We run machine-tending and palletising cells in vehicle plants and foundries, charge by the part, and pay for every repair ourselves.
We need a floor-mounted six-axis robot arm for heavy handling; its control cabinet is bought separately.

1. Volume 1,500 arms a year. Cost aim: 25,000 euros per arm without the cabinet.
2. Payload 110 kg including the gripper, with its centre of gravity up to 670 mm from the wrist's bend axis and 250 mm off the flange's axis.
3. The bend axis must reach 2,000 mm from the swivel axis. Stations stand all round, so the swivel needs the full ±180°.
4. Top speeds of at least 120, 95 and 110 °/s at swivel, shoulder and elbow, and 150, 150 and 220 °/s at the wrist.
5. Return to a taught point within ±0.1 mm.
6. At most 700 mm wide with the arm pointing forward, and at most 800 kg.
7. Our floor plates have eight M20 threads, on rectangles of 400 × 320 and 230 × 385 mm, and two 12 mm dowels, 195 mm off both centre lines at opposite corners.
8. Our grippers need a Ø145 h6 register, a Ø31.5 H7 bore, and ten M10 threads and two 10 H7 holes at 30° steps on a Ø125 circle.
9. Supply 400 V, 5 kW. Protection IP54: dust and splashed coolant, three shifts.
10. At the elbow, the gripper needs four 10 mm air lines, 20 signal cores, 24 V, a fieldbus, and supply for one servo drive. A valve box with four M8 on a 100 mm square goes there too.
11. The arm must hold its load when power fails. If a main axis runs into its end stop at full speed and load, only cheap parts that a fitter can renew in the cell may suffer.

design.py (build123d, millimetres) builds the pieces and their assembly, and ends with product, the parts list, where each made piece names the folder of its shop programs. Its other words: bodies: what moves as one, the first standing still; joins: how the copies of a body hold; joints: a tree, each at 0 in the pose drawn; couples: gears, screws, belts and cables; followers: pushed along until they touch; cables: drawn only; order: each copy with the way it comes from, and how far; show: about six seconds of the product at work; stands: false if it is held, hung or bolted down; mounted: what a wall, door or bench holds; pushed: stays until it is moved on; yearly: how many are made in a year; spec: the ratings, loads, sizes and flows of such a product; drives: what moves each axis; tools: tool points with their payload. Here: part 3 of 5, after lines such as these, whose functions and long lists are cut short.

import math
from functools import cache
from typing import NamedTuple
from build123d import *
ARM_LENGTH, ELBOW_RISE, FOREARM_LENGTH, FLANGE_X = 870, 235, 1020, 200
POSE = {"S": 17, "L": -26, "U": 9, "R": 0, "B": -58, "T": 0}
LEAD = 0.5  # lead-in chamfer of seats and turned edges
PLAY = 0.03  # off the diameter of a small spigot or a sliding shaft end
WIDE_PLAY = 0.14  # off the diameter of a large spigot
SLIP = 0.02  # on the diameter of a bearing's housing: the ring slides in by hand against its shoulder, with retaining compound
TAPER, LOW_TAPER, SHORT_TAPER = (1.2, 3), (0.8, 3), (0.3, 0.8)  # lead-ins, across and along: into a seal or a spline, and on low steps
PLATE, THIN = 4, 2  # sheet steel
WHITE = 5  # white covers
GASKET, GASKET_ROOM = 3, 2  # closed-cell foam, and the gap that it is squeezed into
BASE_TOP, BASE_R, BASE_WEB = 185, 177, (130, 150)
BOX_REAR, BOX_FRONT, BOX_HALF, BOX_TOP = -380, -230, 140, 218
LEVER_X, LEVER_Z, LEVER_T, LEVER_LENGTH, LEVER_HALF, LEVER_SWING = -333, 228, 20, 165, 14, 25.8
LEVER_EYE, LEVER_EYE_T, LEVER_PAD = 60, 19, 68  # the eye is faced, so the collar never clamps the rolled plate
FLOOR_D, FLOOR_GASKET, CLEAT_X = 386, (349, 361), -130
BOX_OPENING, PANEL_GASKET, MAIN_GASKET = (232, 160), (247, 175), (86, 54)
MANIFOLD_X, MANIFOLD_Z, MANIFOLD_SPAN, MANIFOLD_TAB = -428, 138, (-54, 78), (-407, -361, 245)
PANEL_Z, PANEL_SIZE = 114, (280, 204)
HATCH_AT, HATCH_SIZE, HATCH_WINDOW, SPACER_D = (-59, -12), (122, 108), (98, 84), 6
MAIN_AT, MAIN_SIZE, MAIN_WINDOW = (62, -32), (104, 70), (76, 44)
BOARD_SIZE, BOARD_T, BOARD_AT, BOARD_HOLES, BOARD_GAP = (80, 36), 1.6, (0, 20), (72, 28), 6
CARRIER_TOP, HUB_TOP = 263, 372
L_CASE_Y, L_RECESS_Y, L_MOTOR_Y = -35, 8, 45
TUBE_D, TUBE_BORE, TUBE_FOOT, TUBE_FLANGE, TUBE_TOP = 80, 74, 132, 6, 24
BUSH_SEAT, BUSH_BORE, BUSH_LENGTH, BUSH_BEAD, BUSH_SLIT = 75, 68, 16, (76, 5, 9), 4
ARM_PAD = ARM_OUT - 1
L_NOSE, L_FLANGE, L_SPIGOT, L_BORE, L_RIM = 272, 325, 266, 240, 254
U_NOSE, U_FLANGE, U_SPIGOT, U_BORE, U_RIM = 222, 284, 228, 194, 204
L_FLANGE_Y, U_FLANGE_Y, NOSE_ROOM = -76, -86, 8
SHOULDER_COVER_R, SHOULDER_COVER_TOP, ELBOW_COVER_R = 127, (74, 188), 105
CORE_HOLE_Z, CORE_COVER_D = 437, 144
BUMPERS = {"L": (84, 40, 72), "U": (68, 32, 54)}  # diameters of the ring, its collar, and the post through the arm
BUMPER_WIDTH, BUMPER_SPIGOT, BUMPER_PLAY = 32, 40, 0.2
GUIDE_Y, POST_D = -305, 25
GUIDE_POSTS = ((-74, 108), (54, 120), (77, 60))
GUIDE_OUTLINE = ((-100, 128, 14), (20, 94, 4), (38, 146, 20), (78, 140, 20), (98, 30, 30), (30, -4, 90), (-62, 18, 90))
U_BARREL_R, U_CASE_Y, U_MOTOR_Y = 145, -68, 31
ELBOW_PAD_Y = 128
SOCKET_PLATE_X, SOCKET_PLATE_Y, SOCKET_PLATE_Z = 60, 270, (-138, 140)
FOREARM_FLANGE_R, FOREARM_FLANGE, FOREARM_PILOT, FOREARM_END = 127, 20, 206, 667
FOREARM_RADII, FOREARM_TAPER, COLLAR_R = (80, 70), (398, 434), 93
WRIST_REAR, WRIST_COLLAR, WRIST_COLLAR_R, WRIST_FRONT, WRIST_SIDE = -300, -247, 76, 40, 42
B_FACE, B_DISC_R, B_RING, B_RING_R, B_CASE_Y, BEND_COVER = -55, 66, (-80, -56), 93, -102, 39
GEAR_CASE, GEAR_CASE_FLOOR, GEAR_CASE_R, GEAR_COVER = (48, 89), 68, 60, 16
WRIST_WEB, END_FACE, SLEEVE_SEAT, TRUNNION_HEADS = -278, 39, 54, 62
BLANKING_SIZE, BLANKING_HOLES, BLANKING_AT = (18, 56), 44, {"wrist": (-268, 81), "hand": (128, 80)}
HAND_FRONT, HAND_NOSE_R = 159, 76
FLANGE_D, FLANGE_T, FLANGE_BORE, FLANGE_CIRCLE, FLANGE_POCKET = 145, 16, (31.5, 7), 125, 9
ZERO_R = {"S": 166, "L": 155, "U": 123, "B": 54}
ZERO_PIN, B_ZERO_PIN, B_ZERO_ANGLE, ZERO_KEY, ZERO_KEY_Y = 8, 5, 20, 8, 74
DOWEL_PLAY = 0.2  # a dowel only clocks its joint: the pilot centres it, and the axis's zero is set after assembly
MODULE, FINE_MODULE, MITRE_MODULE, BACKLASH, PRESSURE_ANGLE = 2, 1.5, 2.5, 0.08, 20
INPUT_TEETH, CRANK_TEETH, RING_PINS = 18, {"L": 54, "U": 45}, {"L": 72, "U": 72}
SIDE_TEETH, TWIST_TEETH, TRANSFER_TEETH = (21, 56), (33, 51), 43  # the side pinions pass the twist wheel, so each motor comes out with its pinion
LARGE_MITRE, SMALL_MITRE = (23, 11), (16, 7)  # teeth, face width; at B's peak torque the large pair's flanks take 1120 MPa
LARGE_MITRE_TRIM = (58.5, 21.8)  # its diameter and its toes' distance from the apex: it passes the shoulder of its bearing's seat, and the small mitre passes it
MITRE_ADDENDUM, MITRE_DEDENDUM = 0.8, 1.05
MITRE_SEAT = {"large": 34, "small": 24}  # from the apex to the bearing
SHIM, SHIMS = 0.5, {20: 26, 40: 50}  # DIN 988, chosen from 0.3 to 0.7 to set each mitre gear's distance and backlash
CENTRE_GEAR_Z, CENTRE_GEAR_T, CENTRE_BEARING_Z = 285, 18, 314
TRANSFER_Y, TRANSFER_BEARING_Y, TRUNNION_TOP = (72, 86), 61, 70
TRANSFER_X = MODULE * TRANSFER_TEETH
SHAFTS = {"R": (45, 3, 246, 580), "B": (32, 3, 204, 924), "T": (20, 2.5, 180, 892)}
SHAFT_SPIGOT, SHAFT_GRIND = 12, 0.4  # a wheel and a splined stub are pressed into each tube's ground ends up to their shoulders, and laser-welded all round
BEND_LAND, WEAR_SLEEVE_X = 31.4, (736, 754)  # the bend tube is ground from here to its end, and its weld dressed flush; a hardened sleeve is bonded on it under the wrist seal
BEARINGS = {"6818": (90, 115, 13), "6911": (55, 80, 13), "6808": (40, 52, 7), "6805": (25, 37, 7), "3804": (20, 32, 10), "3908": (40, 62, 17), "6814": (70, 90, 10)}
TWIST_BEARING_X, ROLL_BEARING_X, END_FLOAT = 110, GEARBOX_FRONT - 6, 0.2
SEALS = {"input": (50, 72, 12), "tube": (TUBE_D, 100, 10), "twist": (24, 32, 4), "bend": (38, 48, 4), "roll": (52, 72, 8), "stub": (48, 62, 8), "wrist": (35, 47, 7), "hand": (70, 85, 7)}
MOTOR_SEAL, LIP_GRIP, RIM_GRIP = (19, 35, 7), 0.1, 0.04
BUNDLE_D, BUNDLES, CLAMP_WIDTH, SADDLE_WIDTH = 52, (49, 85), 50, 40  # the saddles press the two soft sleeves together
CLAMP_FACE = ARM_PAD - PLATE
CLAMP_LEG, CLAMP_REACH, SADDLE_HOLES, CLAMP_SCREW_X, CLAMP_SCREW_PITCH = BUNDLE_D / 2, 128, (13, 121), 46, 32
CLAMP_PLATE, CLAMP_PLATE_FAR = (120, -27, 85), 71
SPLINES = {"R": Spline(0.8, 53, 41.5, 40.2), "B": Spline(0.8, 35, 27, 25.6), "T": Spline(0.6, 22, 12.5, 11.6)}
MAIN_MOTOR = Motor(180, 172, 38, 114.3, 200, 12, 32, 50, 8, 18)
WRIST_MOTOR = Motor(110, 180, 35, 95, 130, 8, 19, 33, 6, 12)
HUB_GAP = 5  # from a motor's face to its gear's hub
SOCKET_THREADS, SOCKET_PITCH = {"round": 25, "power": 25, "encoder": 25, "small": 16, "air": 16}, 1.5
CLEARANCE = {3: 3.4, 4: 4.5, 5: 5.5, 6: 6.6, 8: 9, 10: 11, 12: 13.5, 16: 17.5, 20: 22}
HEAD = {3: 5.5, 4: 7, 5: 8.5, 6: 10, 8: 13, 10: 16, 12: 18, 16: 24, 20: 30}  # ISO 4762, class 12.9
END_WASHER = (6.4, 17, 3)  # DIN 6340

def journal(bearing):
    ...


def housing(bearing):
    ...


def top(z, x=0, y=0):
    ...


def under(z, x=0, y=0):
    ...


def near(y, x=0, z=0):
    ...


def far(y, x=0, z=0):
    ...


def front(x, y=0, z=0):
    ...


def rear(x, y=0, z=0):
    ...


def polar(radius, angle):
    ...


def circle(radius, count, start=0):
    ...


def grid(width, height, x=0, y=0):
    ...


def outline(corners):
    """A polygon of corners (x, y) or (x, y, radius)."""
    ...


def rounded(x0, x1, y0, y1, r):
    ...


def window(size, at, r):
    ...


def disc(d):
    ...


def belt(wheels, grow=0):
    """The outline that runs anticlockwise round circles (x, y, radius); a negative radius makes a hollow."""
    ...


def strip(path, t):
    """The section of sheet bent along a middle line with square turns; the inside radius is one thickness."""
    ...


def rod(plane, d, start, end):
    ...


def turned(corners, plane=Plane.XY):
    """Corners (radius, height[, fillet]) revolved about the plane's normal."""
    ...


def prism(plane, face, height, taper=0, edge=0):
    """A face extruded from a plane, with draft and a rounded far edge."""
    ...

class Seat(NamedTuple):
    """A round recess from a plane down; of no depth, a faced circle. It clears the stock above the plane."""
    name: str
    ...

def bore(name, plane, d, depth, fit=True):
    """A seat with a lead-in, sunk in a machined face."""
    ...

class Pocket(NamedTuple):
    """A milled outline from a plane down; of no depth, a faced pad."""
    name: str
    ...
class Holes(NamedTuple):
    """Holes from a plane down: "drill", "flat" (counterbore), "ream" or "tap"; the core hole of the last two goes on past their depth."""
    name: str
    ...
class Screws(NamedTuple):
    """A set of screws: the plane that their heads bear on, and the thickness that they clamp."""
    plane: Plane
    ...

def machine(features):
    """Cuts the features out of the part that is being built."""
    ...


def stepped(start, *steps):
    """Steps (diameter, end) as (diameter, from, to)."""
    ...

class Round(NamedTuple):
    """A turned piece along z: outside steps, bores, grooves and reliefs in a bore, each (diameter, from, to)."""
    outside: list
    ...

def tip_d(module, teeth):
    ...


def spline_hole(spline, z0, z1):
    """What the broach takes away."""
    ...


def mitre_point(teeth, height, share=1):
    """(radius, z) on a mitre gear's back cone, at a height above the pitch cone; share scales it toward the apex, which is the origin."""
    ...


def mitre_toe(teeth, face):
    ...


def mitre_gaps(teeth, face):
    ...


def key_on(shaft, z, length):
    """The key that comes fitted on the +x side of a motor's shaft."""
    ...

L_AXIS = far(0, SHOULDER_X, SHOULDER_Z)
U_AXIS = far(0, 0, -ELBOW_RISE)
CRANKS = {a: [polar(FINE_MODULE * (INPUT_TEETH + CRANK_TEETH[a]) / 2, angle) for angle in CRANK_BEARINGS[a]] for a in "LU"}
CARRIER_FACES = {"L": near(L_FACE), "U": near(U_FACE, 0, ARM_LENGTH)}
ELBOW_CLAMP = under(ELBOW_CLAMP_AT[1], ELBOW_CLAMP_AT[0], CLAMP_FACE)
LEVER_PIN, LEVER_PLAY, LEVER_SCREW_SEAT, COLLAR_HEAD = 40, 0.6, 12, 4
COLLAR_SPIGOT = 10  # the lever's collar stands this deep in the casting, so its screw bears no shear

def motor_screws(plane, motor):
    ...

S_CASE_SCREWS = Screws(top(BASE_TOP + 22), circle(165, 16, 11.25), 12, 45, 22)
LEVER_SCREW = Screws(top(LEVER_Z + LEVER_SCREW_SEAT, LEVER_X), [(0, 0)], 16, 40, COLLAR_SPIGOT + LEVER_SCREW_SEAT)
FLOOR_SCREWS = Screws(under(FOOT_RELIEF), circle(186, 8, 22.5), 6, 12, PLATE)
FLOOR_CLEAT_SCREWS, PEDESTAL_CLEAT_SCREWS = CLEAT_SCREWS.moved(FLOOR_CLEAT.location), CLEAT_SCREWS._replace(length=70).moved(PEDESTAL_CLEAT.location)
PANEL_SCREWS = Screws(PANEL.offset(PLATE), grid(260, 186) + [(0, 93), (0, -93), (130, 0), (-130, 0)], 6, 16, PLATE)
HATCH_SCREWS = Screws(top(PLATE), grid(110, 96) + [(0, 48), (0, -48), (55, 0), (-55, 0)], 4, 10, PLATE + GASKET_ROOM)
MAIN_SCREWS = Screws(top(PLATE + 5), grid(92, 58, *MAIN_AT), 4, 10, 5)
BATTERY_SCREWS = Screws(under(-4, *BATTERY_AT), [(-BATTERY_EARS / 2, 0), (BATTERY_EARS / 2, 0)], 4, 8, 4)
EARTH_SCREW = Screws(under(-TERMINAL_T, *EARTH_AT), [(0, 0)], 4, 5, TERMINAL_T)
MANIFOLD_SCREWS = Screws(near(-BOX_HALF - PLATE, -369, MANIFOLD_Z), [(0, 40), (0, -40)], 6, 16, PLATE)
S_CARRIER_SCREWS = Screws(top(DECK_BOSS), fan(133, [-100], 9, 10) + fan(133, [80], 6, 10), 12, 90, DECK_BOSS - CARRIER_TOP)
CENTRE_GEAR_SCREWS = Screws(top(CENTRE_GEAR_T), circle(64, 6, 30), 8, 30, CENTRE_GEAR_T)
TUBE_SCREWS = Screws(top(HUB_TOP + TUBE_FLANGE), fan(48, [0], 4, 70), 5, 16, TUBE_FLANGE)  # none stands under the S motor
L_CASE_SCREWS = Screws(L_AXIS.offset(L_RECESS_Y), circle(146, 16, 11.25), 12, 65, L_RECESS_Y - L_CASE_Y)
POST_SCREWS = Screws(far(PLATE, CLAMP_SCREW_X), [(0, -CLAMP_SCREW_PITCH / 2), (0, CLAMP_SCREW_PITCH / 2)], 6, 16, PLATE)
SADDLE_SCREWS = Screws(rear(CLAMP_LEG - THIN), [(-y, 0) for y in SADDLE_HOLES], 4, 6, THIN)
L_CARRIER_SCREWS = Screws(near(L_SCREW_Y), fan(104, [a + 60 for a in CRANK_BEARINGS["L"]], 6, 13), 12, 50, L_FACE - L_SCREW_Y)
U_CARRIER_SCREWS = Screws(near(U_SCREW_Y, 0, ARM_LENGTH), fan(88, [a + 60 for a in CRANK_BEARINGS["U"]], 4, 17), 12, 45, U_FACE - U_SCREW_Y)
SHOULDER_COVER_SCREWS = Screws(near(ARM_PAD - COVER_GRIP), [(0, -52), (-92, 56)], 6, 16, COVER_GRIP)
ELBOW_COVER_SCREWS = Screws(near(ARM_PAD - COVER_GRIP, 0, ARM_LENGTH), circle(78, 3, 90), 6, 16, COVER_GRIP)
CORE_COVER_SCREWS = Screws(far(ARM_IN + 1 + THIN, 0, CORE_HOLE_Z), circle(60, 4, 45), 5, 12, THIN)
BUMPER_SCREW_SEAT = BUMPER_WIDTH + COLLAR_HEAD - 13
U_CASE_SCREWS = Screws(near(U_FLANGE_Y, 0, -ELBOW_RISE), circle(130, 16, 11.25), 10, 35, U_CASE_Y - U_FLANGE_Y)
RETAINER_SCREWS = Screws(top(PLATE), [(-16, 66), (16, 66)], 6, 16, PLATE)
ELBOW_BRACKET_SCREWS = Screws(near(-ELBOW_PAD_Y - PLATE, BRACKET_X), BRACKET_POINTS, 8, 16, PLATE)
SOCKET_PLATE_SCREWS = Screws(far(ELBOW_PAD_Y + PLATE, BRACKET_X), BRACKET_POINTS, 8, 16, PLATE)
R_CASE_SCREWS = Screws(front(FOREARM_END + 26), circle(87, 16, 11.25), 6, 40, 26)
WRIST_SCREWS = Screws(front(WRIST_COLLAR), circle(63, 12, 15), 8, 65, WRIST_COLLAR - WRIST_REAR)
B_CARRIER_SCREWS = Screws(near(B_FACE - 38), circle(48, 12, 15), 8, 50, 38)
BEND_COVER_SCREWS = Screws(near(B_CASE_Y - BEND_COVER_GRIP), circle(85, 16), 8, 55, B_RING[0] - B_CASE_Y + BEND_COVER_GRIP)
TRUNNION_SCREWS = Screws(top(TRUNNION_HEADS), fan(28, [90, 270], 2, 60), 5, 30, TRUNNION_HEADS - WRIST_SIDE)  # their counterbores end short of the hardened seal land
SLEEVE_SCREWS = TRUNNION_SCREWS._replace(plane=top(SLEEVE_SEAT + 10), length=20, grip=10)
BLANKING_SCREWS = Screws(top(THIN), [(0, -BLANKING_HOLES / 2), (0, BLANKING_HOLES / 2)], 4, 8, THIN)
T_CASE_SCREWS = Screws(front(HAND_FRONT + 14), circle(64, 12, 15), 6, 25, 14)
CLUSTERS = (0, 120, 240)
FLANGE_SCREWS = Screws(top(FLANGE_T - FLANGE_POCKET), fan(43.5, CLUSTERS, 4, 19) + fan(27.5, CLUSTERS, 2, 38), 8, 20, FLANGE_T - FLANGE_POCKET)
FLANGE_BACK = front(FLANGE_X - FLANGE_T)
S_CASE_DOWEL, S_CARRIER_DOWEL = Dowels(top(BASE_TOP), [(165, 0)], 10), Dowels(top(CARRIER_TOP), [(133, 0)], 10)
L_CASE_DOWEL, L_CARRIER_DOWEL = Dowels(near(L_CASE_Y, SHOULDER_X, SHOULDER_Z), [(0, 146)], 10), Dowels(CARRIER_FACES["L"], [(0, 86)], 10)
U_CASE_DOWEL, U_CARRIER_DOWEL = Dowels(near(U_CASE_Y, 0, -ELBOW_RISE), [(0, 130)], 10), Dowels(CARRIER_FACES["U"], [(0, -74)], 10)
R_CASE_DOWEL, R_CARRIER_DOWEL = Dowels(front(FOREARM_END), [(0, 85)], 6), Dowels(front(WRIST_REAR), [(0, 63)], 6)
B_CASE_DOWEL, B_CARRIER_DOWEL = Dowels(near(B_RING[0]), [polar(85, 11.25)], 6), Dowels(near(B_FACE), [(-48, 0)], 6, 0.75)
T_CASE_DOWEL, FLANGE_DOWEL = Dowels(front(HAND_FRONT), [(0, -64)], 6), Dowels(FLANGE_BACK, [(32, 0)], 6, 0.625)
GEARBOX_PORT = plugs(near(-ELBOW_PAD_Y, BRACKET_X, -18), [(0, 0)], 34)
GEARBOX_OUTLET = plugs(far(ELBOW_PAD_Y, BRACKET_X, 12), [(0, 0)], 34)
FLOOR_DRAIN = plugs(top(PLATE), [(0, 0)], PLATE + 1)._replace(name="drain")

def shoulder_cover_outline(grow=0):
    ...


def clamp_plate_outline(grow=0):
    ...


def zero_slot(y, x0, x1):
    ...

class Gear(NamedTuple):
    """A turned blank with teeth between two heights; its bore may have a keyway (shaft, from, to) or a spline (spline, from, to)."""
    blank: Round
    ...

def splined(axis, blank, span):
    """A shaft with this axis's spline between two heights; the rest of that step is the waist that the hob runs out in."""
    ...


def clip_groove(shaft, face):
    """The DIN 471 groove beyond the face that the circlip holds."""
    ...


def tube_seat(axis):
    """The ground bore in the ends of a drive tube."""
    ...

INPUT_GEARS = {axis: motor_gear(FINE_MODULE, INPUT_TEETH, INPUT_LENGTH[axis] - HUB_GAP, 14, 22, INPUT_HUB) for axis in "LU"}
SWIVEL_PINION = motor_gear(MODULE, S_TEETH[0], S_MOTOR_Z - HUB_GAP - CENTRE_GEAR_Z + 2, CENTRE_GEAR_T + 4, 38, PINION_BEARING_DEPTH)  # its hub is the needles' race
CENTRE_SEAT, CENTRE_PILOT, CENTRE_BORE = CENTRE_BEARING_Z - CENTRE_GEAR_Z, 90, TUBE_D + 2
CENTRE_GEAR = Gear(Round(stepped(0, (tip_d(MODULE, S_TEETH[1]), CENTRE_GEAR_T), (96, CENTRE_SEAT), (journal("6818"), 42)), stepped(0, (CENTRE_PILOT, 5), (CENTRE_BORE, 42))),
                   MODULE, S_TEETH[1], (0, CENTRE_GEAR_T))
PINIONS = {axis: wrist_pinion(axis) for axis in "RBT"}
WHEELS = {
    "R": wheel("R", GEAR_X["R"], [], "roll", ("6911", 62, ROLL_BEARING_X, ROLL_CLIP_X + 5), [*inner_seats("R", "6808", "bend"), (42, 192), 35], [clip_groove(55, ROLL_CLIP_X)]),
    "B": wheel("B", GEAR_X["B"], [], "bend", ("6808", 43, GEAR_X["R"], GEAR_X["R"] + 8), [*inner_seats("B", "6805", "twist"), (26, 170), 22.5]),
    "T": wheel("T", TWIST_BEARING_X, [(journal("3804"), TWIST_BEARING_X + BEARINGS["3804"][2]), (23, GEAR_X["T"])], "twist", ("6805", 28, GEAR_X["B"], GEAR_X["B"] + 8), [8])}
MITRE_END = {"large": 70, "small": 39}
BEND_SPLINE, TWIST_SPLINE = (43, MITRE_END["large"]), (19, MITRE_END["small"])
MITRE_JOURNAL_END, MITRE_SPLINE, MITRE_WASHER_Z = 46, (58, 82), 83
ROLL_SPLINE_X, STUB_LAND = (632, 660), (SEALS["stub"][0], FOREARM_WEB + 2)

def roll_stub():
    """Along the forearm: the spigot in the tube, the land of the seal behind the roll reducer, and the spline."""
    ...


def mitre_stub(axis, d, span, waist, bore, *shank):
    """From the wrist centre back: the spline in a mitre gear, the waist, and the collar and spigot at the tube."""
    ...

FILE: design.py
STUBS = {"R": roll_stub(), "B": mitre_stub("B", BEND_LAND, BEND_SPLINE, 10, 19), "T": mitre_stub("T", SHAFTS["T"][0], TWIST_SPLINE, 8, 0, (16, 112))}


def mitre_socket(start, end):
    """The bores of a hub that slides on a mitre shaft: a pilot, the spline, and room for the end washer."""
    return stepped(start, (journal("3804") + PLAY, MITRE_SPLINE[0]), (SPLINES["T"].minor, MITRE_WASHER_Z), (END_WASHER[1] + 3, end))


SMALL_BEARING_END = MITRE_SEAT["small"] + BEARINGS["3804"][2]
SOCKET_SPLINE = (SPLINES["T"], MITRE_SPLINE[0], MITRE_WASHER_Z)
TRANSFER_GEAR = Gear(Round(stepped(SMALL_BEARING_END, (24, TRANSFER_BEARING_Y), (journal("6805"), TRANSFER_BEARING_Y + BEARINGS["6805"][2]), (28, TRANSFER_Y[0]),
                                   (tip_d(MODULE, TRANSFER_TEETH), TRANSFER_Y[1])), mitre_socket(SMALL_BEARING_END, TRANSFER_Y[1]), leads={(journal("6805"), TRANSFER_BEARING_Y): SHORT_TAPER}),
                     MODULE, TRANSFER_TEETH, TRANSFER_Y, splined=SOCKET_SPLINE)


def make_input_gear():
    with BuildPart() as part:
        INPUT_GEARS["L"].cut()
    return part.solid()


def make_elbow_input_gear():
    with BuildPart() as part:
        INPUT_GEARS["U"].cut()
    return part.solid()


def make_swivel_pinion():
    with BuildPart() as part:
        SWIVEL_PINION.cut()
    return part.solid()


def make_centre_gear():
    with BuildPart() as part:
        CENTRE_GEAR.cut()
        machine([CENTRE_GEAR_SCREWS.clear()])
    return part.solid()


def make_roll_pinion():
    with BuildPart() as part:
        PINIONS["R"].cut()
    return part.solid()


def make_bend_pinion():
    with BuildPart() as part:
        PINIONS["B"].cut()
    return part.solid()


def make_twist_pinion():
    with BuildPart() as part:
        PINIONS["T"].cut()
    return part.solid()


def make_roll_wheel():
    with BuildPart() as part:
        WHEELS["R"].cut()
    return part.solid()


def make_bend_wheel():
    with BuildPart() as part:
        WHEELS["B"].cut()
    return part.solid()


def make_twist_wheel():
    with BuildPart() as part:
        WHEELS["T"].cut()
    return part.solid()


def make_roll_stub():
    with BuildPart() as part:
        STUBS["R"].cut()
    return part.solid()


def make_bend_stub():
    with BuildPart() as part:
        STUBS["B"].cut()
    return part.solid()


def make_twist_stub():
    with BuildPart() as part:
        STUBS["T"].cut()
    return part.solid()


def make_transfer_gear():
    with BuildPart() as part:
        TRANSFER_GEAR.cut()
    return part.solid()


def mitre_blank(size, teeth, face, bearing, hub, bores, trim=(), **more):
    """The apex of the cones is the origin; the shoulder stands a shim's thickness short of the bearing. A trim takes the corners off the teeth's tips."""
    shoulder, toe, tip = MITRE_SEAT[size] - SHIM, mitre_toe(teeth, face), MITRE_ADDENDUM * MITRE_MODULE
    across, start = MITRE_MODULE * teeth, bores[0][1]
    crown = [mitre_point(teeth, tip, toe), heel := mitre_point(teeth, tip)]
    if trim:
        r, z, slope = trim[0] / 2, trim[1], heel[0] / heel[1]
        crown = [(across * toe - z, z), (z * slope, z), (r, r / slope), (r, across - r)]
    nose = [(across * toe - start, start), *crown, (across - shoulder + 1, shoulder - 1)]
    return Round(stepped(shoulder - 1, (BEARINGS[bearing][0] + 3, shoulder), (journal(bearing), hub[0]), *hub[1:]), bores, nose=nose, **more)


def mitre_clip_z(size, bearing):
    return MITRE_SEAT[size] + BEARINGS[bearing][2] + SHIM


SMALL_MITRE_FACE = 17
LARGE_MITRE_BLANK = mitre_blank("large", *LARGE_MITRE, "3908", [MITRE_END["large"]],
                                stepped(MITRE_SEAT["small"], (housing("3804"), SMALL_BEARING_END), (30, BEND_SPLINE[0]), (SPLINES["B"].minor, MITRE_END["large"])), LARGE_MITRE_TRIM,
                                grooves=[clip_groove(40, mitre_clip_z("large", "3908"))], leads={(30, SMALL_BEARING_END): (0, 0), (SPLINES["B"].minor, MITRE_END["large"]): (1.5, 1.5)})
SMALL_MITRE_BLANK = mitre_blank("small", *SMALL_MITRE, "3804", [MITRE_END["small"]], [(SPLINES["T"].minor, SMALL_MITRE_FACE, MITRE_END["small"])],
                                grooves=[clip_groove(20, mitre_clip_z("small", "3804"))], leads={(SPLINES["T"].minor, MITRE_END["small"]): (1.2, 1.2)})
MITRE_SHAFT = splined("T", mitre_blank("small", *SMALL_MITRE, "3804", [MITRE_JOURNAL_END, (SPLINES["T"].major, MITRE_SPLINE[1])],
                                       [(0, SMALL_MITRE_FACE, MITRE_SPLINE[1])], leads={(SPLINES["T"].major, MITRE_SPLINE[1]): TAPER}), MITRE_SPLINE)
MITRE_SCREW = Screws(top(MITRE_WASHER_Z + END_WASHER[2]), [(0, 0)], 6, 16, MITRE_WASHER_Z + END_WASHER[2] - MITRE_SPLINE[1])


def make_large_mitre_gear():
    with BuildPart() as part:
        add(LARGE_MITRE_BLANK.solid())
        add([*mitre_gaps(*LARGE_MITRE), spline_hole(SPLINES["B"], BEND_SPLINE[0] - 1, MITRE_END["large"] + 1)], mode=Mode.SUBTRACT)
    return part.solid()


def make_small_mitre_gear():
    with BuildPart() as part:
        add(SMALL_MITRE_BLANK.solid())
        add([*mitre_gaps(*SMALL_MITRE), spline_hole(SPLINES["T"], SMALL_MITRE_FACE - 1, MITRE_END["small"] + 1)], mode=Mode.SUBTRACT)
    return part.solid()


def make_mitre_shaft():
    """A small mitre gear in one piece with its shaft."""
    with BuildPart() as part:
        MITRE_SHAFT.cut()
        add(mitre_gaps(*SMALL_MITRE), mode=Mode.SUBTRACT)
        machine([MITRE_SCREW.tapped("end thread")])
    return part.solid()


def drive_tube(axis):
    """Drawn stock with a ground seat in each end; the bend tube is also ground outside, from the wear sleeve to its end."""
    d, wall, x0, x1 = SHAFTS[axis]
    deep = SHAFT_SPIGOT + 2
    outside = stepped(0, (d, WEAR_SLEEVE_X[0] - x0), (BEND_LAND, x1 - x0)) if axis == "B" else [(d, 0, x1 - x0)]
    return Round(outside, stepped(0, (tube_seat(axis), deep), (d - 2 * wall, x1 - x0 - deep), (tube_seat(axis), x1 - x0)))


def drive_shaft(axis):
    with BuildPart() as part:
        add(turned(drive_tube(axis).sharp_corners()))
    return part.solid()


def make_roll_shaft():
    return drive_shaft("R")


def make_bend_shaft():
    return drive_shaft("B")


def make_twist_shaft():
    return drive_shaft("T")


WEAR_SLEEVE_END = SEALS["wrist"][0], WEAR_SLEEVE_X[1] - WEAR_SLEEVE_X[0]
WEAR_SLEEVE = Round(stepped(0, WEAR_SLEEVE_END), stepped(0, (BEND_LAND + 2 * SLIP, WEAR_SLEEVE_END[1])), leads={WEAR_SLEEVE_END: LOW_TAPER, (SEALS["wrist"][0], 0): (0.3, 0.3)})


def make_wear_sleeve():
    """The hardened land of the wrist seal; it is renewed with the seal."""
    with BuildPart() as part:
        add(WEAR_SLEEVE.solid())
    return part.solid()


def bearing_sleeve(seat, *flange, **more):
    """The housing of a mitre shaft and its transfer gear, which is screwed on a seat."""
    inside = stepped(MITRE_SEAT["small"], (housing("3804"), SMALL_BEARING_END), (29, TRANSFER_BEARING_Y - 3), (33, TRANSFER_BEARING_Y - END_FLOAT), (housing("6805"), TRUNNION_TOP))
    return Round(stepped(MITRE_SEAT["small"], (40, 32), (46 - PLAY, seat), *flange), inside, **more)


TRUNNION_LAND, TRUNNION_HARD = BEARINGS["6814"][0] - SLIP, (48, 60)  # induction-hardened under the hand seal's lip, ground, and hard-chromed against rust
TRUNNION = bearing_sleeve(WRIST_SIDE, (TRUNNION_LAND, GEAR_CASE_FLOOR), (74, TRUNNION_TOP), leads={(TRUNNION_LAND, WRIST_SIDE): TAPER})
CROSS_SLEEVE = bearing_sleeve(SLEEVE_SEAT, (70, TRUNNION_TOP))
TRUNNION_HOLES, SLEEVE_HOLES = ([screws.sunk(above=TRUNNION_TOP + 1 - screws.plane.origin.Z), screws.clear()] for screws in (TRUNNION_SCREWS, SLEEVE_SCREWS))

def make_trunnion():
    with BuildPart() as part:
        add(TRUNNION.solid())
        machine(TRUNNION_HOLES)
    return part.solid()


def make_cross_sleeve():
    with BuildPart() as part:
        add(CROSS_SLEEVE.solid())
        machine(SLEEVE_HOLES)
    return part.solid()


TUBE_END, TUBE_LAND = TUBE_FOOT - HUB_TOP, TUBE_D - 3 * PLAY
CABLE_TUBE = Round(stepped(TUBE_END, (TUBE_LAND, 0), (108, TUBE_FLANGE), (TUBE_D, TUBE_TOP)), stepped(TUBE_END, (BUSH_SEAT, TUBE_END + BUSH_LENGTH), (TUBE_BORE, TUBE_TOP)),
                   leads={(TUBE_LAND, TUBE_END): TAPER}, reliefs=[(BUSH_BEAD[0] + 0.1, TUBE_END + BUSH_BEAD[1], TUBE_END + BUSH_BEAD[2] + 0.15)])
TUBE_HOLES = [TUBE_SCREWS.moved(Pos(0, 0, -HUB_TOP)).clear()]
BEAD_TIP = BUSH_BEAD[::2]
TUBE_BUSH = Round(stepped(-4, (TUBE_D - 1, 0), BEAD_TIP, (BUSH_SEAT - 0.1, BUSH_LENGTH - 1)), [(BUSH_BORE, -4, BUSH_LENGTH - 1)], [(BUSH_SEAT - 0.1, 0, BUSH_BEAD[1] + 0.1)],
                  leads={BEAD_TIP: (0.6, 2.5), (BUSH_BORE, -4): (3, 3), (BUSH_BORE, BUSH_LENGTH - 1): (2, 2)})
BUSH_SLOT = Pocket("slit", front(TUBE_D / 2), belt([(0, z, BUSH_SLIT / 2) for z in (-8, BUSH_LENGTH + 3)]), (TUBE_D - BUSH_BORE) / 2 + 0.5, 1)


def make_tube_bush():
    """Keeps the harness off the cable tube's lower edge. It is slit, so it springs in by hand, and its bead catches in the tube's groove."""
    with BuildPart() as part:
        add(TUBE_BUSH.solid())
        machine([BUSH_SLOT])
    return part.solid()


def make_cable_tube():
    with BuildPart() as part:
        add(CABLE_TUBE.solid())
        machine(TUBE_HOLES)
    return part.solid()


TOOL_FLANGE = Round([(32 - PLAY, -4, 0), (FLANGE_D, 0, FLANGE_T)], [(0, -4, FLANGE_T - FLANGE_BORE[1]), (FLANGE_BORE[0], FLANGE_T - FLANGE_BORE[1], FLANGE_T)])


def flange_cuts():
    face, spots, radius = top(FLANGE_T), FLANGE_SCREWS.points, FLANGE_CIRCLE / 2
    pocket = belt([(*p, 7.5) for p in (*spots[:4], spots[13], spots[12])])
    return [*(Pocket("screw pocket", face, Rot(0, 0, angle) * pocket, FLANGE_POCKET, 1) for angle in CLUSTERS), FLANGE_SCREWS.clear(),
            Holes("tool threads", face, [polar(radius, a) for a in range(0, 360, 30) if a % 180 != 90], 10, FLANGE_T + 1, "tap"),
            Holes("dowel holes", face, circle(radius, 2, 90), 10, FLANGE_T + 1, "ream"),
            Holes("clocking hole", FLANGE_SCREWS.plane, FLANGE_DOWEL.points, FLANGE_DOWEL.d + DOWEL_PLAY, FLANGE_SCREWS.grip + 1, "ream")]


def make_tool_flange():
    with BuildPart() as part:
        add(TOOL_FLANGE.solid())
        machine(flange_cuts())
    return part.solid()


def bumper_collar(axis):
    """Quenched and tempered bar; the screw's head is sunk in it."""
    d, end = BUMPERS[axis][1], BUMPER_WIDTH + COLLAR_HEAD
    return Round(stepped(-BUMPER_SPIGOT, (d - PLAY, BUMPER_WIDTH), (d + 6, end)), stepped(-BUMPER_SPIGOT, (CLEARANCE[12], BUMPER_SCREW_SEAT), (HEAD[12] + 2, end)))


def bumper_ring(axis):
    d, collar, _ = BUMPERS[axis]
    return Round([(d, 0, BUMPER_WIDTH)], [(collar + BUMPER_PLAY, 0, BUMPER_WIDTH)])


LEVER_COLLAR_TOP = LEVER_EYE_T + LEVER_PLAY + COLLAR_HEAD
LEVER_COLLAR = Round(stepped(-COLLAR_SPIGOT, (LEVER_PIN - PLAY, LEVER_EYE_T + LEVER_PLAY), (LEVER_PIN + 8, LEVER_COLLAR_TOP)),
                     stepped(-COLLAR_SPIGOT, (CLEARANCE[LEVER_SCREW.d], LEVER_SCREW_SEAT), (HEAD[LEVER_SCREW.d] + 2, LEVER_COLLAR_TOP)))
GUIDE_POST = Round([(POST_D, 0, ARM_PAD - WHITE - GUIDE_Y)], [(CLEARANCE[8], 0, ARM_PAD - WHITE - GUIDE_Y)])


def make_bumper():
    with BuildPart() as part:
        add(bumper_ring("L").solid())
    return part.solid()


def make_elbow_bumper():
    with BuildPart() as part:
        add(bumper_ring("U").solid())
    return part.solid()


def make_bumper_collar():
    with BuildPart() as part:
        add(bumper_collar("L").solid())
    return part.solid()


def make_elbow_bumper_collar():
    with BuildPart() as part:
        add(bumper_collar("U").solid())
    return part.solid()


def make_lever_collar():
    with BuildPart() as part:
        add(LEVER_COLLAR.solid())
    return part.solid()


def make_guide_post():
    with BuildPart() as part:
        add(GUIDE_POST.solid())
    return part.solid()


# ================================================================ flat and bent pieces
def plate(face, thickness, holes=(), windows=()):
    """A flat piece on z = 0, with round holes (points, diameter) and windows."""
    with BuildPart() as part:
        with BuildSketch():
            add(face)
            for points, d in holes:
                with Locations(*points):
                    Circle(d / 2, mode=Mode.SUBTRACT)
            if windows:
                add(windows, mode=Mode.SUBTRACT)
        extrude(amount=thickness)
    return part.solid()


LEVER_CUTS = [Seat("eye face", top(LEVER_EYE_T), LEVER_EYE + 6), bore("pivot bore", top(LEVER_EYE_T), LEVER_PIN + LEVER_PLAY, LEVER_T)]


def lever_blank():
    return plate(belt([(0, 0, LEVER_EYE / 2), (LEVER_LENGTH - LEVER_HALF, 0, LEVER_HALF)]), LEVER_T)


def make_stop_lever():
    with BuildPart() as part:
        add(lever_blank())
        machine(LEVER_CUTS)
    return part.solid()


def make_shoulder_cover():
    return plate(shoulder_cover_outline(), WHITE, [(SHOULDER_COVER_SCREWS.points, CLEARANCE[6]), (GUIDE_POSTS, CLEARANCE[8])])


def make_elbow_cover():
    return plate(disc(2 * ELBOW_COVER_R), WHITE, [(ELBOW_COVER_SCREWS.points, CLEARANCE[6])])


def make_core_cover():
    return plate(disc(CORE_COVER_D), THIN, [(CORE_COVER_SCREWS.points, CLEARANCE[5])])


FLOOR_THREADS = [FLOOR_CLEAT_SCREWS.tapped("cleat threads"), FLOOR_DRAIN]


def make_floor_cover():
    with BuildPart() as part:
        add(plate(disc(FLOOR_D), PLATE, [(FLOOR_SCREWS.points, CLEARANCE[6])]))
        machine(FLOOR_THREADS)
    return part.solid()


# The floor and panel gaskets lie in rebates, so their covers are screwed down on the iron; under the hatch, steel spacers take the screws' force.
# Every thread that passes through the panel, the hatch or the floor cover gets sealant
def make_floor_gasket():
    return plate(disc(FLOOR_GASKET[1]), GASKET, [([(0, 0)], FLOOR_GASKET[0])])


def make_panel_gasket():
    return plate(window(PANEL_GASKET, (0, 0), 14), GASKET, windows=[window(BOX_OPENING, (0, 0), 10)])


def make_hatch_gasket():
    return plate(window(HATCH_SIZE, (0, 0), 4), GASKET, [(HATCH_SCREWS.points, SPACER_D)], [window(HATCH_WINDOW, (0, 0), 6)])


def make_bearing_retainer():
    """One of two plates that lap over the roll bearing's outer ring."""
    return plate(outline([(-30, 28), (30, 28), (30, 76, 6), (-30, 76, 6)]), PLATE, [(RETAINER_SCREWS.points, CLEARANCE[6]), ([(0, 0)], BEARINGS["6911"][1] - 7)])


def make_blanking_plate():
    return plate(window(BLANKING_SIZE, (0, 0), 3), THIN, [(BLANKING_SCREWS.points, CLEARANCE[4])])


def make_cable_guide():
    return plate(outline(GUIDE_OUTLINE), PLATE, [(GUIDE_POSTS, CLEARANCE[8])])


def make_clamp_plate():
    points = [(CLAMP_SCREW_X, z) for _, z in POST_SCREWS.points] + [(x, CLAMP_PLATE_FAR) for x in (-CLAMP_SCREW_X, CLAMP_SCREW_X)]
    return plate(clamp_plate_outline(), PLATE, [(points, CLEARANCE[6])])


def socket_holes(plane, sockets):
    return [Holes(f"{kind} sockets", plane, points, SOCKET_THREADS[kind], PLATE + 1, "tap", pitch=SOCKET_PITCH) for kind, points in sockets.items()]


PANEL_SOCKETS = {"round": [(-85, 62)], "small": [(76, 64), (96, 32)], "air": [(-26, 64), (23, 64)]}
ELBOW_SOCKETS = {"round": [(244, 0)], "power": [(186, 42)], "encoder": [(186, -8)], "small": [(200, 112), (244, 112)],
                 "air": [(248, -48), (214, -82), (248, -82), (214, -116), (248, -116)]}
MANIFOLD_BUS = (194, MANIFOLD_Z + 58)
MANIFOLD_SOCKETS = {"small": [MANIFOLD_BUS], "air": grid(38, 44, 194, MANIFOLD_Z)}
PANEL_THREADS = [HATCH_SCREWS.moved(Pos(*HATCH_AT, PLATE + GASKET_ROOM)).tapped("hatch threads"), MAIN_SCREWS.tapped("connector threads"), EARTH_SCREW.tapped("earth thread"),
                 *socket_holes(top(PLATE), PANEL_SOCKETS)]
STANDOFFS, STANDOFF_HOLE = grid(*BOARD_HOLES, *BOARD_AT), 4.2  # self-clinching
HATCH_HOLES = [BATTERY_SCREWS.tapped("battery threads"), Holes("standoff holes", top(PLATE), STANDOFFS, STANDOFF_HOLE, PLATE + 1)]


def make_rear_panel():
    windows = [window(HATCH_WINDOW, HATCH_AT, 6), window(MAIN_WINDOW, MAIN_AT, 4)]
    with BuildPart() as part:
        add(plate(window(PANEL_SIZE, (0, 0), 6), PLATE, [(PANEL_SCREWS.points, CLEARANCE[6])], windows))
        machine(PANEL_THREADS)
    return part.solid()


def make_battery_hatch():
    with BuildPart() as part:
        add(plate(window(HATCH_SIZE, (0, 0), 4), PLATE, [(HATCH_SCREWS.points, CLEARANCE[4])]))
        machine(HATCH_HOLES)
    return part.solid()


def make_battery_board():
    return plate(window(BOARD_SIZE, (0, 0), 2), BOARD_T, [(grid(*BOARD_HOLES), 3.2)])


# Bent pieces: the middle line of the section lies in x and y, the bends run along z.
LEG = CLAMP_LEG + PLATE / 2
POST_PATH = [(60, PLATE / 2), (LEG, PLATE / 2), (LEG, CLAMP_REACH)]
SADDLE_PATH = [(CLAMP_LEG - THIN / 2, 7), (CLAMP_LEG - THIN / 2, BUNDLES[0] - CLAMP_LEG - THIN / 2), (-CLAMP_LEG - THIN / 2, BUNDLES[0] - CLAMP_LEG - THIN / 2),
               (-CLAMP_LEG - THIN / 2, BUNDLES[1] + CLAMP_LEG + THIN / 2), (CLAMP_LEG - THIN / 2, BUNDLES[1] + CLAMP_LEG + THIN / 2), (CLAMP_LEG - THIN / 2, CLAMP_REACH)]
BRACKET_FOOT = CLAMP_FACE + ELBOW_PAD_Y + PLATE / 2
ELBOW_BRACKET_PATH = [(120, BRACKET_FOOT), (LEG, BRACKET_FOOT), (LEG, CLAMP_REACH)]
SOCKET_PLATE_PATH = [(182, ELBOW_PAD_Y + PLATE / 2), (SOCKET_PLATE_X, ELBOW_PAD_Y + PLATE / 2), (SOCKET_PLATE_X, SOCKET_PLATE_Y)]
MANIFOLD_PATH = [(-352, -BOX_HALF - PLATE / 2), (MANIFOLD_X, -BOX_HALF - PLATE / 2), (MANIFOLD_X, -236)]
SOCKET_FACE, MANIFOLD_FACE = front(SOCKET_PLATE_X + PLATE / 2), rear(MANIFOLD_X - PLATE / 2)
SADDLE_THREADS = [SADDLE_SCREWS.tapped("saddle threads")]
SOCKET_PLATE_THREADS, MANIFOLD_THREADS = socket_holes(SOCKET_FACE, ELBOW_SOCKETS), socket_holes(MANIFOLD_FACE, MANIFOLD_SOCKETS)


def make_clamp_post():
    with BuildPart() as part:
        extrude(strip(POST_PATH, PLATE), CLAMP_WIDTH / 2, both=True)
        machine([POST_SCREWS.clear(), *SADDLE_THREADS])
    return part.solid()


def make_saddle():
    with BuildPart() as part:
        extrude(strip(SADDLE_PATH, THIN), SADDLE_WIDTH / 2, both=True)
        machine([SADDLE_SCREWS.clear()])
    return part.solid()


def make_elbow_bracket():
    into, half = ELBOW_CLAMP.location.inverse(), CLAMP_WIDTH / 2
    with BuildPart() as part:
        extrude(strip(ELBOW_BRACKET_PATH, PLATE), 80, both=True)
        side = outline([(-70, -70), (-6, -70, 10), (50, -half, 10), (CLAMP_REACH + 1, -half), (CLAMP_REACH + 1, half), (50, half, 10), (-6, 60, 10), (-70, 60)])
        extrude(front(0).location * side, 130, mode=Mode.INTERSECT)
        add(prism(front(0), rounded(-80, -8, -40, 30, 8), 56), mode=Mode.SUBTRACT)
        port = Holes("grease hole", Plane(into * GEARBOX_PORT.plane.offset(PLATE).location), [(0, 0)], 14, PLATE + 1)
        machine([ELBOW_BRACKET_SCREWS.moved(into).clear(), port, *SADDLE_THREADS])
    return part.solid()


def make_socket_plate():
    (low, high), root = SOCKET_PLATE_Z, ELBOW_PAD_Y + 24
    with BuildPart() as part:
        extrude(strip(SOCKET_PLATE_PATH, PLATE), high + 1, both=True)
        side = outline([(120, -50), (root, -50, 6), (root + 44, low, 8), (SOCKET_PLATE_Y, low, 8), (SOCKET_PLATE_Y, high, 8), (root + 10, high, 8), (root, 80, 6), (120, 80)])
        extrude(front(0).location * side, 200, mode=Mode.INTERSECT)
        machine([SOCKET_PLATE_SCREWS.clear(), Holes("grease hole", GEARBOX_OUTLET.plane.offset(PLATE), [(0, 0)], 14, PLATE + 1), *SOCKET_PLATE_THREADS])
    return part.solid()


def make_manifold_bracket():
    (low, high), (x0, x1, tab) = MANIFOLD_SPAN, MANIFOLD_TAB
    with BuildPart() as part:
        extrude(Pos(0, 0, MANIFOLD_Z + low) * strip(MANIFOLD_PATH, PLATE), high - low)
        add(prism(near(-BOX_HALF), rounded(x0, x1, MANIFOLD_Z, tab, 6), PLATE))
        machine([MANIFOLD_SCREWS.clear(), *MANIFOLD_THREADS])
    return part.solid()


# ================================================================ bought: servomotors. The flange face is z = 0 and the shaft points to -z
def ring(inner, outer, z0, z1, plane=Plane.XY):
    return turned([(inner / 2, z0), (outer / 2, z0), (outer / 2, z1), (inner / 2, z1)], plane)


def motor_sizes(motor):
    """Bore of the frame, diameter of the rotor, end of the winding, start of the brake, diameter of the encoder cap."""
    return 0.84 * motor.square, 0.48 * motor.square, 0.62 * motor.length, 0.7 * motor.length, 0.46 * motor.square


def motor_leads(motor):
    """Where the power and brake lead and the encoder lead leave their plugs, and which way."""
    half, cap = motor.square / 2, motor_sizes(motor)[4] / 2
    if motor is WRIST_MOTOR:
        return [((half + 14, 0, motor.length + 6), (0, 0, 1)), ((0, 0, motor.length + motor.cap + 14), (0, 0, 1))]
    return [((half + 62, 0, motor.length - 50), (1, 0, 0)), ((cap + 26, 0, motor.length + 16), (1, 0, 0))]


def make_motor_frame(motor):
    half, inside, reach = motor.square / 2, motor_sizes(motor)[0], motor.length
    flat, side = 0.95 * half, 0.5 * half
    body = outline([(s * x, s * y, 6) for s in (1, -1) for x, y in ((flat, -side), (flat, side), (side, flat), (-side, flat))])
    screws = motor_screws(Plane.XY, motor)
    with BuildPart() as part:
        extrude(rounded(-half, half, -half, half, motor.screw), motor.flange)
        add(prism(Plane.XY, body, reach, 0, 3))
        add(rod(Plane.XY, motor.spigot - PLAY, -3, 0))
        (x, _, z), _ = motor_leads(motor)[0]
        if motor is WRIST_MOTOR:
            add([prism(front(flat - 1, 0, z - 36), rounded(-11, 11, -12, 12, 3), 23), rod(top(0, x), 22, z - 46, z)])  # power socket and its keyed angle plug
        else:
            add([prism(front(flat - 1, 0, z), rounded(-26, 26, -26, 26, 5), 21), rod(front(0, 0, z), 40, half, x - 20), rod(front(0, 0, z), 28, half, x)])
        fins = [Rot(0, 0, turn) * Solid.make_box(4, 5, 0.84 * reach - motor.flange - 12, Plane((flat - 3, y * side - 2.5, motor.flange + 6)))
                for turn in (90, 180, 270) for y in (-0.66, -0.33, 0, 0.33, 0.66)]
        reliefs = [rod(top(0, x, y), HEAD[motor.screw] + 5, motor.flange, reach + 1) for x, y in screws.points]
        if motor is WRIST_MOTOR:
            reliefs.append(rod(Plane.XY, MOTOR_SEAL[1], -4, MOTOR_SEAL_Z))
        add([*fins, *reliefs, rod(Plane.XY, inside, motor.flange, reach - 10), rod(Plane.XY, motor.shaft + 0.1, -4, reach + 1), *screws.clear().tools()], mode=Mode.SUBTRACT)
        if motor is MAIN_MOTOR:
            add(prism(far(flat - 4, 0, 0.36 * reach), window((76, 0.44 * reach), (0, 0), 4), 16, 0, 2))  # the winding's terminal cover
    return part.solid()


def make_motor_stator(motor):
    inside, drum, end, _, _ = motor_sizes(motor)
    return ring(drum + 2, inside, motor.flange, end)


def make_motor_rotor(motor):
    """Shaft with its key, magnets, brake disc and encoder disc."""
    _, drum, end, brake, cap = motor_sizes(motor)
    races = [(motor.shaft - 2, z - 0.05, z + CAGE_WIDTH + 0.05) for z in CAGE_Z if motor is WRIST_MOTOR]
    with BuildPart() as part:
        add([Round([(motor.shaft - PLAY, -motor.reach, motor.length + 12)], grooves=races).solid(), rod(Plane.XY, drum, motor.flange + 10, end - 8), rod(Plane.XY, drum * 1.3, brake - 5, brake - 1),
             rod(Plane.XY, cap - 16, motor.length + 8, motor.length + 12), key_on(motor.shaft, -(motor.reach + HUB_GAP) / 2, motor.reach - HUB_GAP - 8)])
        machine([rotor_thread(motor)])
    return part.solid()


def rotor_thread(motor):
    return Holes("shaft thread", under(-motor.reach), [(0, 0)], motor.tapped, 2.5 * motor.tapped, "tap")


def make_motor_brake(motor):
    inside, _, _, brake, _ = motor_sizes(motor)
    return ring(motor.shaft + 14, inside, brake, motor.length - 10)


def make_motor_encoder(motor):
    cap, end = motor_sizes(motor)[4] / 2, motor.length + motor.cap
    (x, _, z), way = motor_leads(motor)[1]
    with BuildPart() as part:
        add(turned([(0, end - 8), (cap - 6, end - 8), (cap - 6, motor.length), (cap + 6, motor.length), (cap + 6, motor.length + 8), (cap, motor.length + 14), (cap - 2, end, 4), (0, end)]))
        add(rod(Plane.XY, 16, end - 1, z) if way[2] else rod(front(0, 0, z), 18, cap - 4, x))
    return part.solid()


def make_motor_cage(motor):
    return ring(motor.shaft - 1.9, motor.shaft + 12, 0, CAGE_WIDTH)


CAGE_Z, CAGE_WIDTH, MOTOR_SEAL_Z = (WRIST_MOTOR.flange + 2, WRIST_MOTOR.length - 17), 5, MOTOR_SEAL[2] - 3


# ================================================================ bought: cycloidal reducers, each part in the frame of the link that carries it
O_RINGS = {"S case": (under(BASE_TOP), 302, 3), "S": (top(CARRIER_TOP), 233, 3), "L case": (L_AXIS.offset(L_CASE_Y), 270, 3), "L": (CARRIER_FACES["L"], 182, 3),
           "U case": (U_AXIS.offset(U_CASE_Y), 233, 3), "U": (CARRIER_FACES["U"], 158, 3), "R": (rear(FOREARM_END), 154, 2), "R carrier": (front(WRIST_REAR), 105, 2),
           "B": (near(B_CASE_Y), 154, 2), "B carrier": (far(B_FACE), 113, 2), "T": (rear(HAND_FRONT), 113, 2)}
SQUEEZE = 0.8


def crank_lobes(axis, grow=0):
    """The line round the three crank gears that the L or U carrier's O-ring lies on."""
    return belt([(*at, tip_d(FINE_MODULE, CRANK_TEETH[axis]) / 2 + 6) for at in CRANKS[axis]], grow)


def o_ring_groove(name):
    plane, inner, cord = O_RINGS[name]
    if name in CRANKS:
        return prism(plane.offset(-SQUEEZE * cord), Face(crank_lobes(name, 0.65 * cord).outer_wire(), [crank_lobes(name, -0.65 * cord).outer_wire()]), cord)
    return ring(inner - 0.3 * cord, inner + 2.3 * cord, -SQUEEZE * cord, 0.01, plane)


def o_ring_place(name):
    plane, _, cord = O_RINGS[name]
    return plane.offset(-SQUEEZE * cord / 2).location


def make_o_ring(inner, cord):
    return Solid.make_torus((inner + cord) / 2, cord / 2)


def make_lobed_o_ring(axis):
    path = crank_lobes(axis).outer_wire()
    with BuildPart() as part:
        sweep(Plane(path @ 0, z_dir=path % 0).location * disc(O_RINGS[axis][2]), path)
    return part.solid()


def zero_hole(plane, at, d=ZERO_PIN, depth=10):
    return Holes("zero hole", plane, [at], d, depth)


def unit_part(plane, outside, inside, holes=(), cuts=()):
    with BuildPart() as part:
        add(plane.location * Round(outside, inside).solid())
        if tools := [*cuts, *(tool for hole in holes for tool in hole.tools())]:
            add(tools, mode=Mode.SUBTRACT)
    return part.solid()


def raceway(d, start, end, at):
    """A carrier's bore, with the race of its input's bearing."""
    return [(d, start, at - 0.05), (d + 6, at - 0.05, at + 8.05), (d, at + 8.05, end)]


def rollers(d, start, end, at):
    """The input that runs in it."""
    return [(d - 0.1, start, at), (d + 5.9, at, at + 8), (d - 0.1, at + 8, end)]


# S, R and T each stand on their reducer's main bearing alone: two rows of taper rollers, back to back. A row is its pitch diameter, its place along the axis, and its rollers'
# diameter and length. The rows are rated 207, 71 and 49 kN and act 197, 100 and 82 mm apart; the worst moves with the rated load tilt them with 15000, 2800 and 1400 N m
MAIN_BEARINGS = {"S": (Plane.XY, (260, 170.5, 14, 16), (260, 217, 14, 16)), "R": (front(0), (124, 654, 8, 10), (124, 682, 8, 10)), "T": (front(0), (94, 144, 6, 9), (108, 167.5, 6, 9))}
CONTACT_ANGLE = 30


def roller_row(pitch, d, length, grow=0):
    corners = [Vector(p).rotate(Axis.Z, CONTACT_ANGLE) for p in grid(d + 2 * grow, length + 2 * grow)]
    return turned([(pitch / 2 + p.X, p.Y) for p in corners])


def make_roller_row(axis, k):
    pitch, _, d, length = MAIN_BEARINGS[axis][k + 1]
    return roller_row(pitch, d, length)


def row_places(axis, frame=Location()):
    """The second row is the first turned round."""
    plane, *rows = MAIN_BEARINGS[axis]
    return [frame * plane.offset(row[1]).location * Rot(turn, 0, 0) for row, turn in zip(rows, (0, 180))]


def roller_races(axis, grow=0):
    return [place * roller_row(pitch, d, length, grow) for place, (pitch, _, d, length) in zip(row_places(axis), MAIN_BEARINGS[axis][1:])]


S_INPUT_D, RACE_PLAY = 108, 0.05

def make_s_case():
    return unit_part(Plane.XY, [(296 - WIDE_PLAY, 159, BASE_TOP), (2 * BASE_R, BASE_TOP, BASE_TOP + 22), (308, BASE_TOP + 22, 250)], [(260, 159, 225), (284, 225, 250)],
                     [S_CASE_SCREWS.clear(), S_CASE_DOWEL.sliding(), zero_hole(S_CASE_SCREWS.plane, (0, ZERO_R["S"]))], [o_ring_groove("S case"), *roller_races("S", RACE_PLAY)])


def make_s_carrier():
    return unit_part(Plane.XY, [(259.9, 159, 226), (283.9, 226, 251), (294 - WIDE_PLAY, 251, CARRIER_TOP)], [(S_INPUT_D, 159, CARRIER_TOP)],
                     [S_CARRIER_SCREWS.tapped(), S_CARRIER_DOWEL.tight()], [o_ring_groove("S"), *roller_races("S")])


S_INPUT_THREADS = CENTRE_GEAR_SCREWS.moved(Pos(0, 0, CENTRE_GEAR_Z)).tapped()


def make_s_input():
    outside = stepped(170, (S_INPUT_D - 0.1, CARRIER_TOP + 1), (146, CENTRE_GEAR_Z), (CENTRE_PILOT - PLAY, CENTRE_GEAR_Z + 4))
    return unit_part(Plane.XY, outside, [(CENTRE_BORE, 170, CENTRE_GEAR_Z + 4)], [S_INPUT_THREADS])


CRANK_PIN, CRANK_SPAN, DISC_SPAN, CARRIER_RIM, CASE_BACK = 26, (-70, -17, -5), (42, 64), 13, {"L": -9, "U": -20}


def crank_reach(axis):
    return FINE_MODULE * (INPUT_TEETH + CRANK_TEETH[axis]) + CRANK_PIN


def crank_case(axis, plane, nose, bore, flange, spigot, holes):
    """The case of L and U."""
    face, back = CARRIER_FACES[axis].origin.Y, CASE_BACK[axis]
    start, (d, y0, y1) = face + CARRIER_RIM + 1, flange
    inside = stepped(start, (bore, face + DISC_SPAN[0]), (crank_reach(axis) + 1, face + DISC_SPAN[1]), (bore, back))
    zero = zero_hole(near(y0, plane.origin.X, plane.origin.Z), (-ZERO_R[axis], 0))
    return unit_part(plane, stepped(start, (nose, y0), (d, y1), (spigot - WIDE_PLAY, back)), inside, [*holes, zero], [o_ring_groove(f"{axis} case")])


def make_l_case():
    return crank_case("L", L_AXIS, L_NOSE, L_BORE, (L_FLANGE, L_FLANGE_Y, L_CASE_Y), L_SPIGOT, [L_CASE_SCREWS.tapped(), L_CASE_DOWEL.sliding()])


def make_u_case():
    return crank_case("U", U_AXIS, U_NOSE, U_BORE, (U_FLANGE, U_FLANGE_Y, U_CASE_Y), U_SPIGOT, [U_CASE_SCREWS.clear(), U_CASE_DOWEL.sliding()])


def crank_carrier(axis, bore, rim, holes):
    """The output of L and U: its three crank gears lie in a recess of the face, between the groups of screws."""
    face = CARRIER_FACES[axis]
    depth = face.origin.Y - CASE_BACK[axis] + 1
    recess = [rod(face, 34, -19, 1), *(rod(Plane(face.location * Pos(*at)), d, z, 1) for at in CRANKS[axis]
                                       for d, z in ((tip_d(FINE_MODULE, CRANK_TEETH[axis]) + 3, -19), (CRANK_PIN + 0.1, CRANK_SPAN[0])))]
    slot = ring(crank_reach(axis) - 2, 300, -DISC_SPAN[1] - 0.05, 0.05 - DISC_SPAN[0], face)
    return unit_part(face, stepped(depth, (bore - 0.1, -CARRIER_RIM), (rim - WIDE_PLAY, 0)), stepped(depth, (56, depth + 14), (33, 0)), holes, [*recess, slot, o_ring_groove(axis)])


def make_l_carrier():
    return crank_carrier("L", L_BORE, L_RIM, [L_CARRIER_SCREWS.tapped(), L_CARRIER_DOWEL.tight()])


def make_u_carrier():
    return crank_carrier("U", U_BORE, U_RIM, [U_CARRIER_SCREWS.tapped(), U_CARRIER_DOWEL.tight()])


def make_crank(axis):
    teeth, (foot, z0, z1) = CRANK_TEETH[axis], CRANK_SPAN
    with BuildPart() as part:
        Gear(Round([(CRANK_PIN, foot + 0.1, z0), (tip_d(FINE_MODULE, teeth), z0, z1)]), FINE_MODULE, teeth, (z0, z1)).cut()
    return part.solid()


def make_r_case():
    end = FOREARM_END
    return unit_part(front(0), [(148 - WIDE_PLAY, end - 22, end), (2 * COLLAR_R, end, end + 26), (162, end + 26, end + 43)], [(124, end - 22, end + 23), (140, end + 23, end + 43)],
                     [R_CASE_SCREWS.clear(), R_CASE_DOWEL.sliding(), zero_slot(81, end + 33, end + 49)], [o_ring_groove("R"), *roller_races("R", RACE_PLAY)])


def make_r_carrier():
    face = WRIST_REAR
    return unit_part(front(0), [(123.9, face - 75, face - 29), (139.9, face - 29, face), (100 - WIDE_PLAY, face, face + 4)], raceway(59, face - 75, face + 4, face - 40),
                     [WRIST_SCREWS.tapped(), R_CARRIER_DOWEL.tight()], [o_ring_groove("R carrier"), *(Pos(-FOREARM_LENGTH, 0) * race for race in roller_races("R"))])


def make_r_input():
    spline, start, floor, face = SPLINES["R"], ROLL_SPLINE_X[0] - 2, ROLL_SPLINE_X[1] + 4, FOREARM_LENGTH + WRIST_REAR
    return unit_part(Plane.XY, rollers(59, start, face - 2, face - 40), stepped(start, (spline.minor, floor), (36, face - 2)), [], [spline_hole(spline, start - 1, floor)])


def make_b_case():
    inner, outer = -B_RING[0], -B_CASE_Y
    access = Holes("access", near(B_CASE_Y - 4), [tuple(Vector(p).rotate(Axis.Z, -POSE["B"]))[:2] for p in B_CARRIER_SCREWS.points], 15, 5)
    return unit_part(near(0), [(148 - WIDE_PLAY, inner - 22, inner), (2 * B_RING_R, inner, outer), (132 - WIDE_PLAY, outer, outer + 4)], [(124, inner - 22, outer), (41, outer, outer + 4)],
                     [BEND_COVER_SCREWS.clear(), B_CASE_DOWEL.sliding(), access], [o_ring_groove("B")])


def make_b_carrier():
    stop = MITRE_SEAT["large"] + BEARINGS["3908"][2]
    hub = MITRE_END["large"] + 1
    return unit_part(near(0), [(62 - PLAY, stop, -B_FACE), (123.9, -B_FACE, 101)], [(54, stop, hub), *raceway(40, hub, 101, 80)],
                     [B_CARRIER_SCREWS.sunk(), B_CARRIER_SCREWS.clear(), B_CARRIER_DOWEL.sliding()], [o_ring_groove("B carrier")])


def make_b_input():
    major, shoulder = SPLINES["B"].major, MITRE_END["large"] + 1.2
    blank = Round([(major, BEND_SPLINE[0], shoulder), *rollers(40, shoulder, 110, 80)], leads={(major, BEND_SPLINE[0]): TAPER})
    with BuildPart() as part:
        splined("B", blank, BEND_SPLINE).cut()
    return part.solid()


def make_t_case():
    return unit_part(front(0), [(110 - WIDE_PLAY, HAND_FRONT - 22, HAND_FRONT), (FLANGE_D, HAND_FRONT, HAND_FRONT + 22)], stepped(HAND_FRONT - 22, (94, HAND_FRONT + 2), (108, HAND_FRONT + 22)),
                     [T_CASE_SCREWS.sunk(), T_CASE_SCREWS.clear(), T_CASE_DOWEL.sliding(), zero_hole(front(HAND_FRONT + 22), (0, FLANGE_CIRCLE / 2), 10, 6)],
                     [o_ring_groove("T"), *roller_races("T", RACE_PLAY)])


T_CARRIER_THREADS = FLANGE_SCREWS.moved(FLANGE_BACK.location).tapped()


def make_t_carrier():
    face = FLANGE_X - FLANGE_T
    return unit_part(front(0), stepped(face - 46, (93.9, HAND_FRONT + 3), (107.9, face)), [*raceway(28, face - 46, face - 5, TRANSFER_X + 62), (32, face - 5, face)],
                     [T_CARRIER_THREADS, FLANGE_DOWEL.tight()], roller_races("T"))


def make_t_input():
    return unit_part(Plane.XY, rollers(28, MITRE_SEAT["small"], 90, 62), mitre_socket(MITRE_SEAT["small"], 90), [], [spline_hole(*SOCKET_SPLINE)])


# ================================================================ bought: bearings, seals, fasteners and connectors
def make_bearing_ring(size, which):
    """The inner ring, the outer ring, or the caged balls between them."""
    d, outer, width = BEARINGS[size]
    wall, c = (outer - d) / 6, LEAD

    def race(radius, way, gap=0, inset=0):
        """A land with its groove, from z = 0 up."""
        land, floor, a, b = radius - way * gap, radius + way * (wall / 4 - gap), width / 3 + gap, 2 * width / 3 - gap
        return [(land, inset), (land, a), (floor, a), (floor, b), (land, b), (land, width - inset)]
    balls = race(d / 2 + wall, -1, 0.05, c)
    rim = [(outer / 2 - c, 0), (outer / 2, c), (outer / 2, width - c), (outer / 2 - c, width)]
    if which == "inner":
        return turned([(d / 2, c), (d / 2 + c, 0), *race(d / 2 + wall, -1), (d / 2 + c, width), (d / 2, width - c)])
    if which == "cage":
        return turned(race(outer / 2 - wall, 1, 0.05, c) + balls[::-1])
    if size == "3804":
        return turned(rim + race(outer / 2 - wall, 1)[::-1])
    return turned([*rim, (outer / 2 - wall, width), (outer / 2 - wall, width - c), *balls[::-1], (outer / 2 - wall, c), (outer / 2 - wall, 0)])
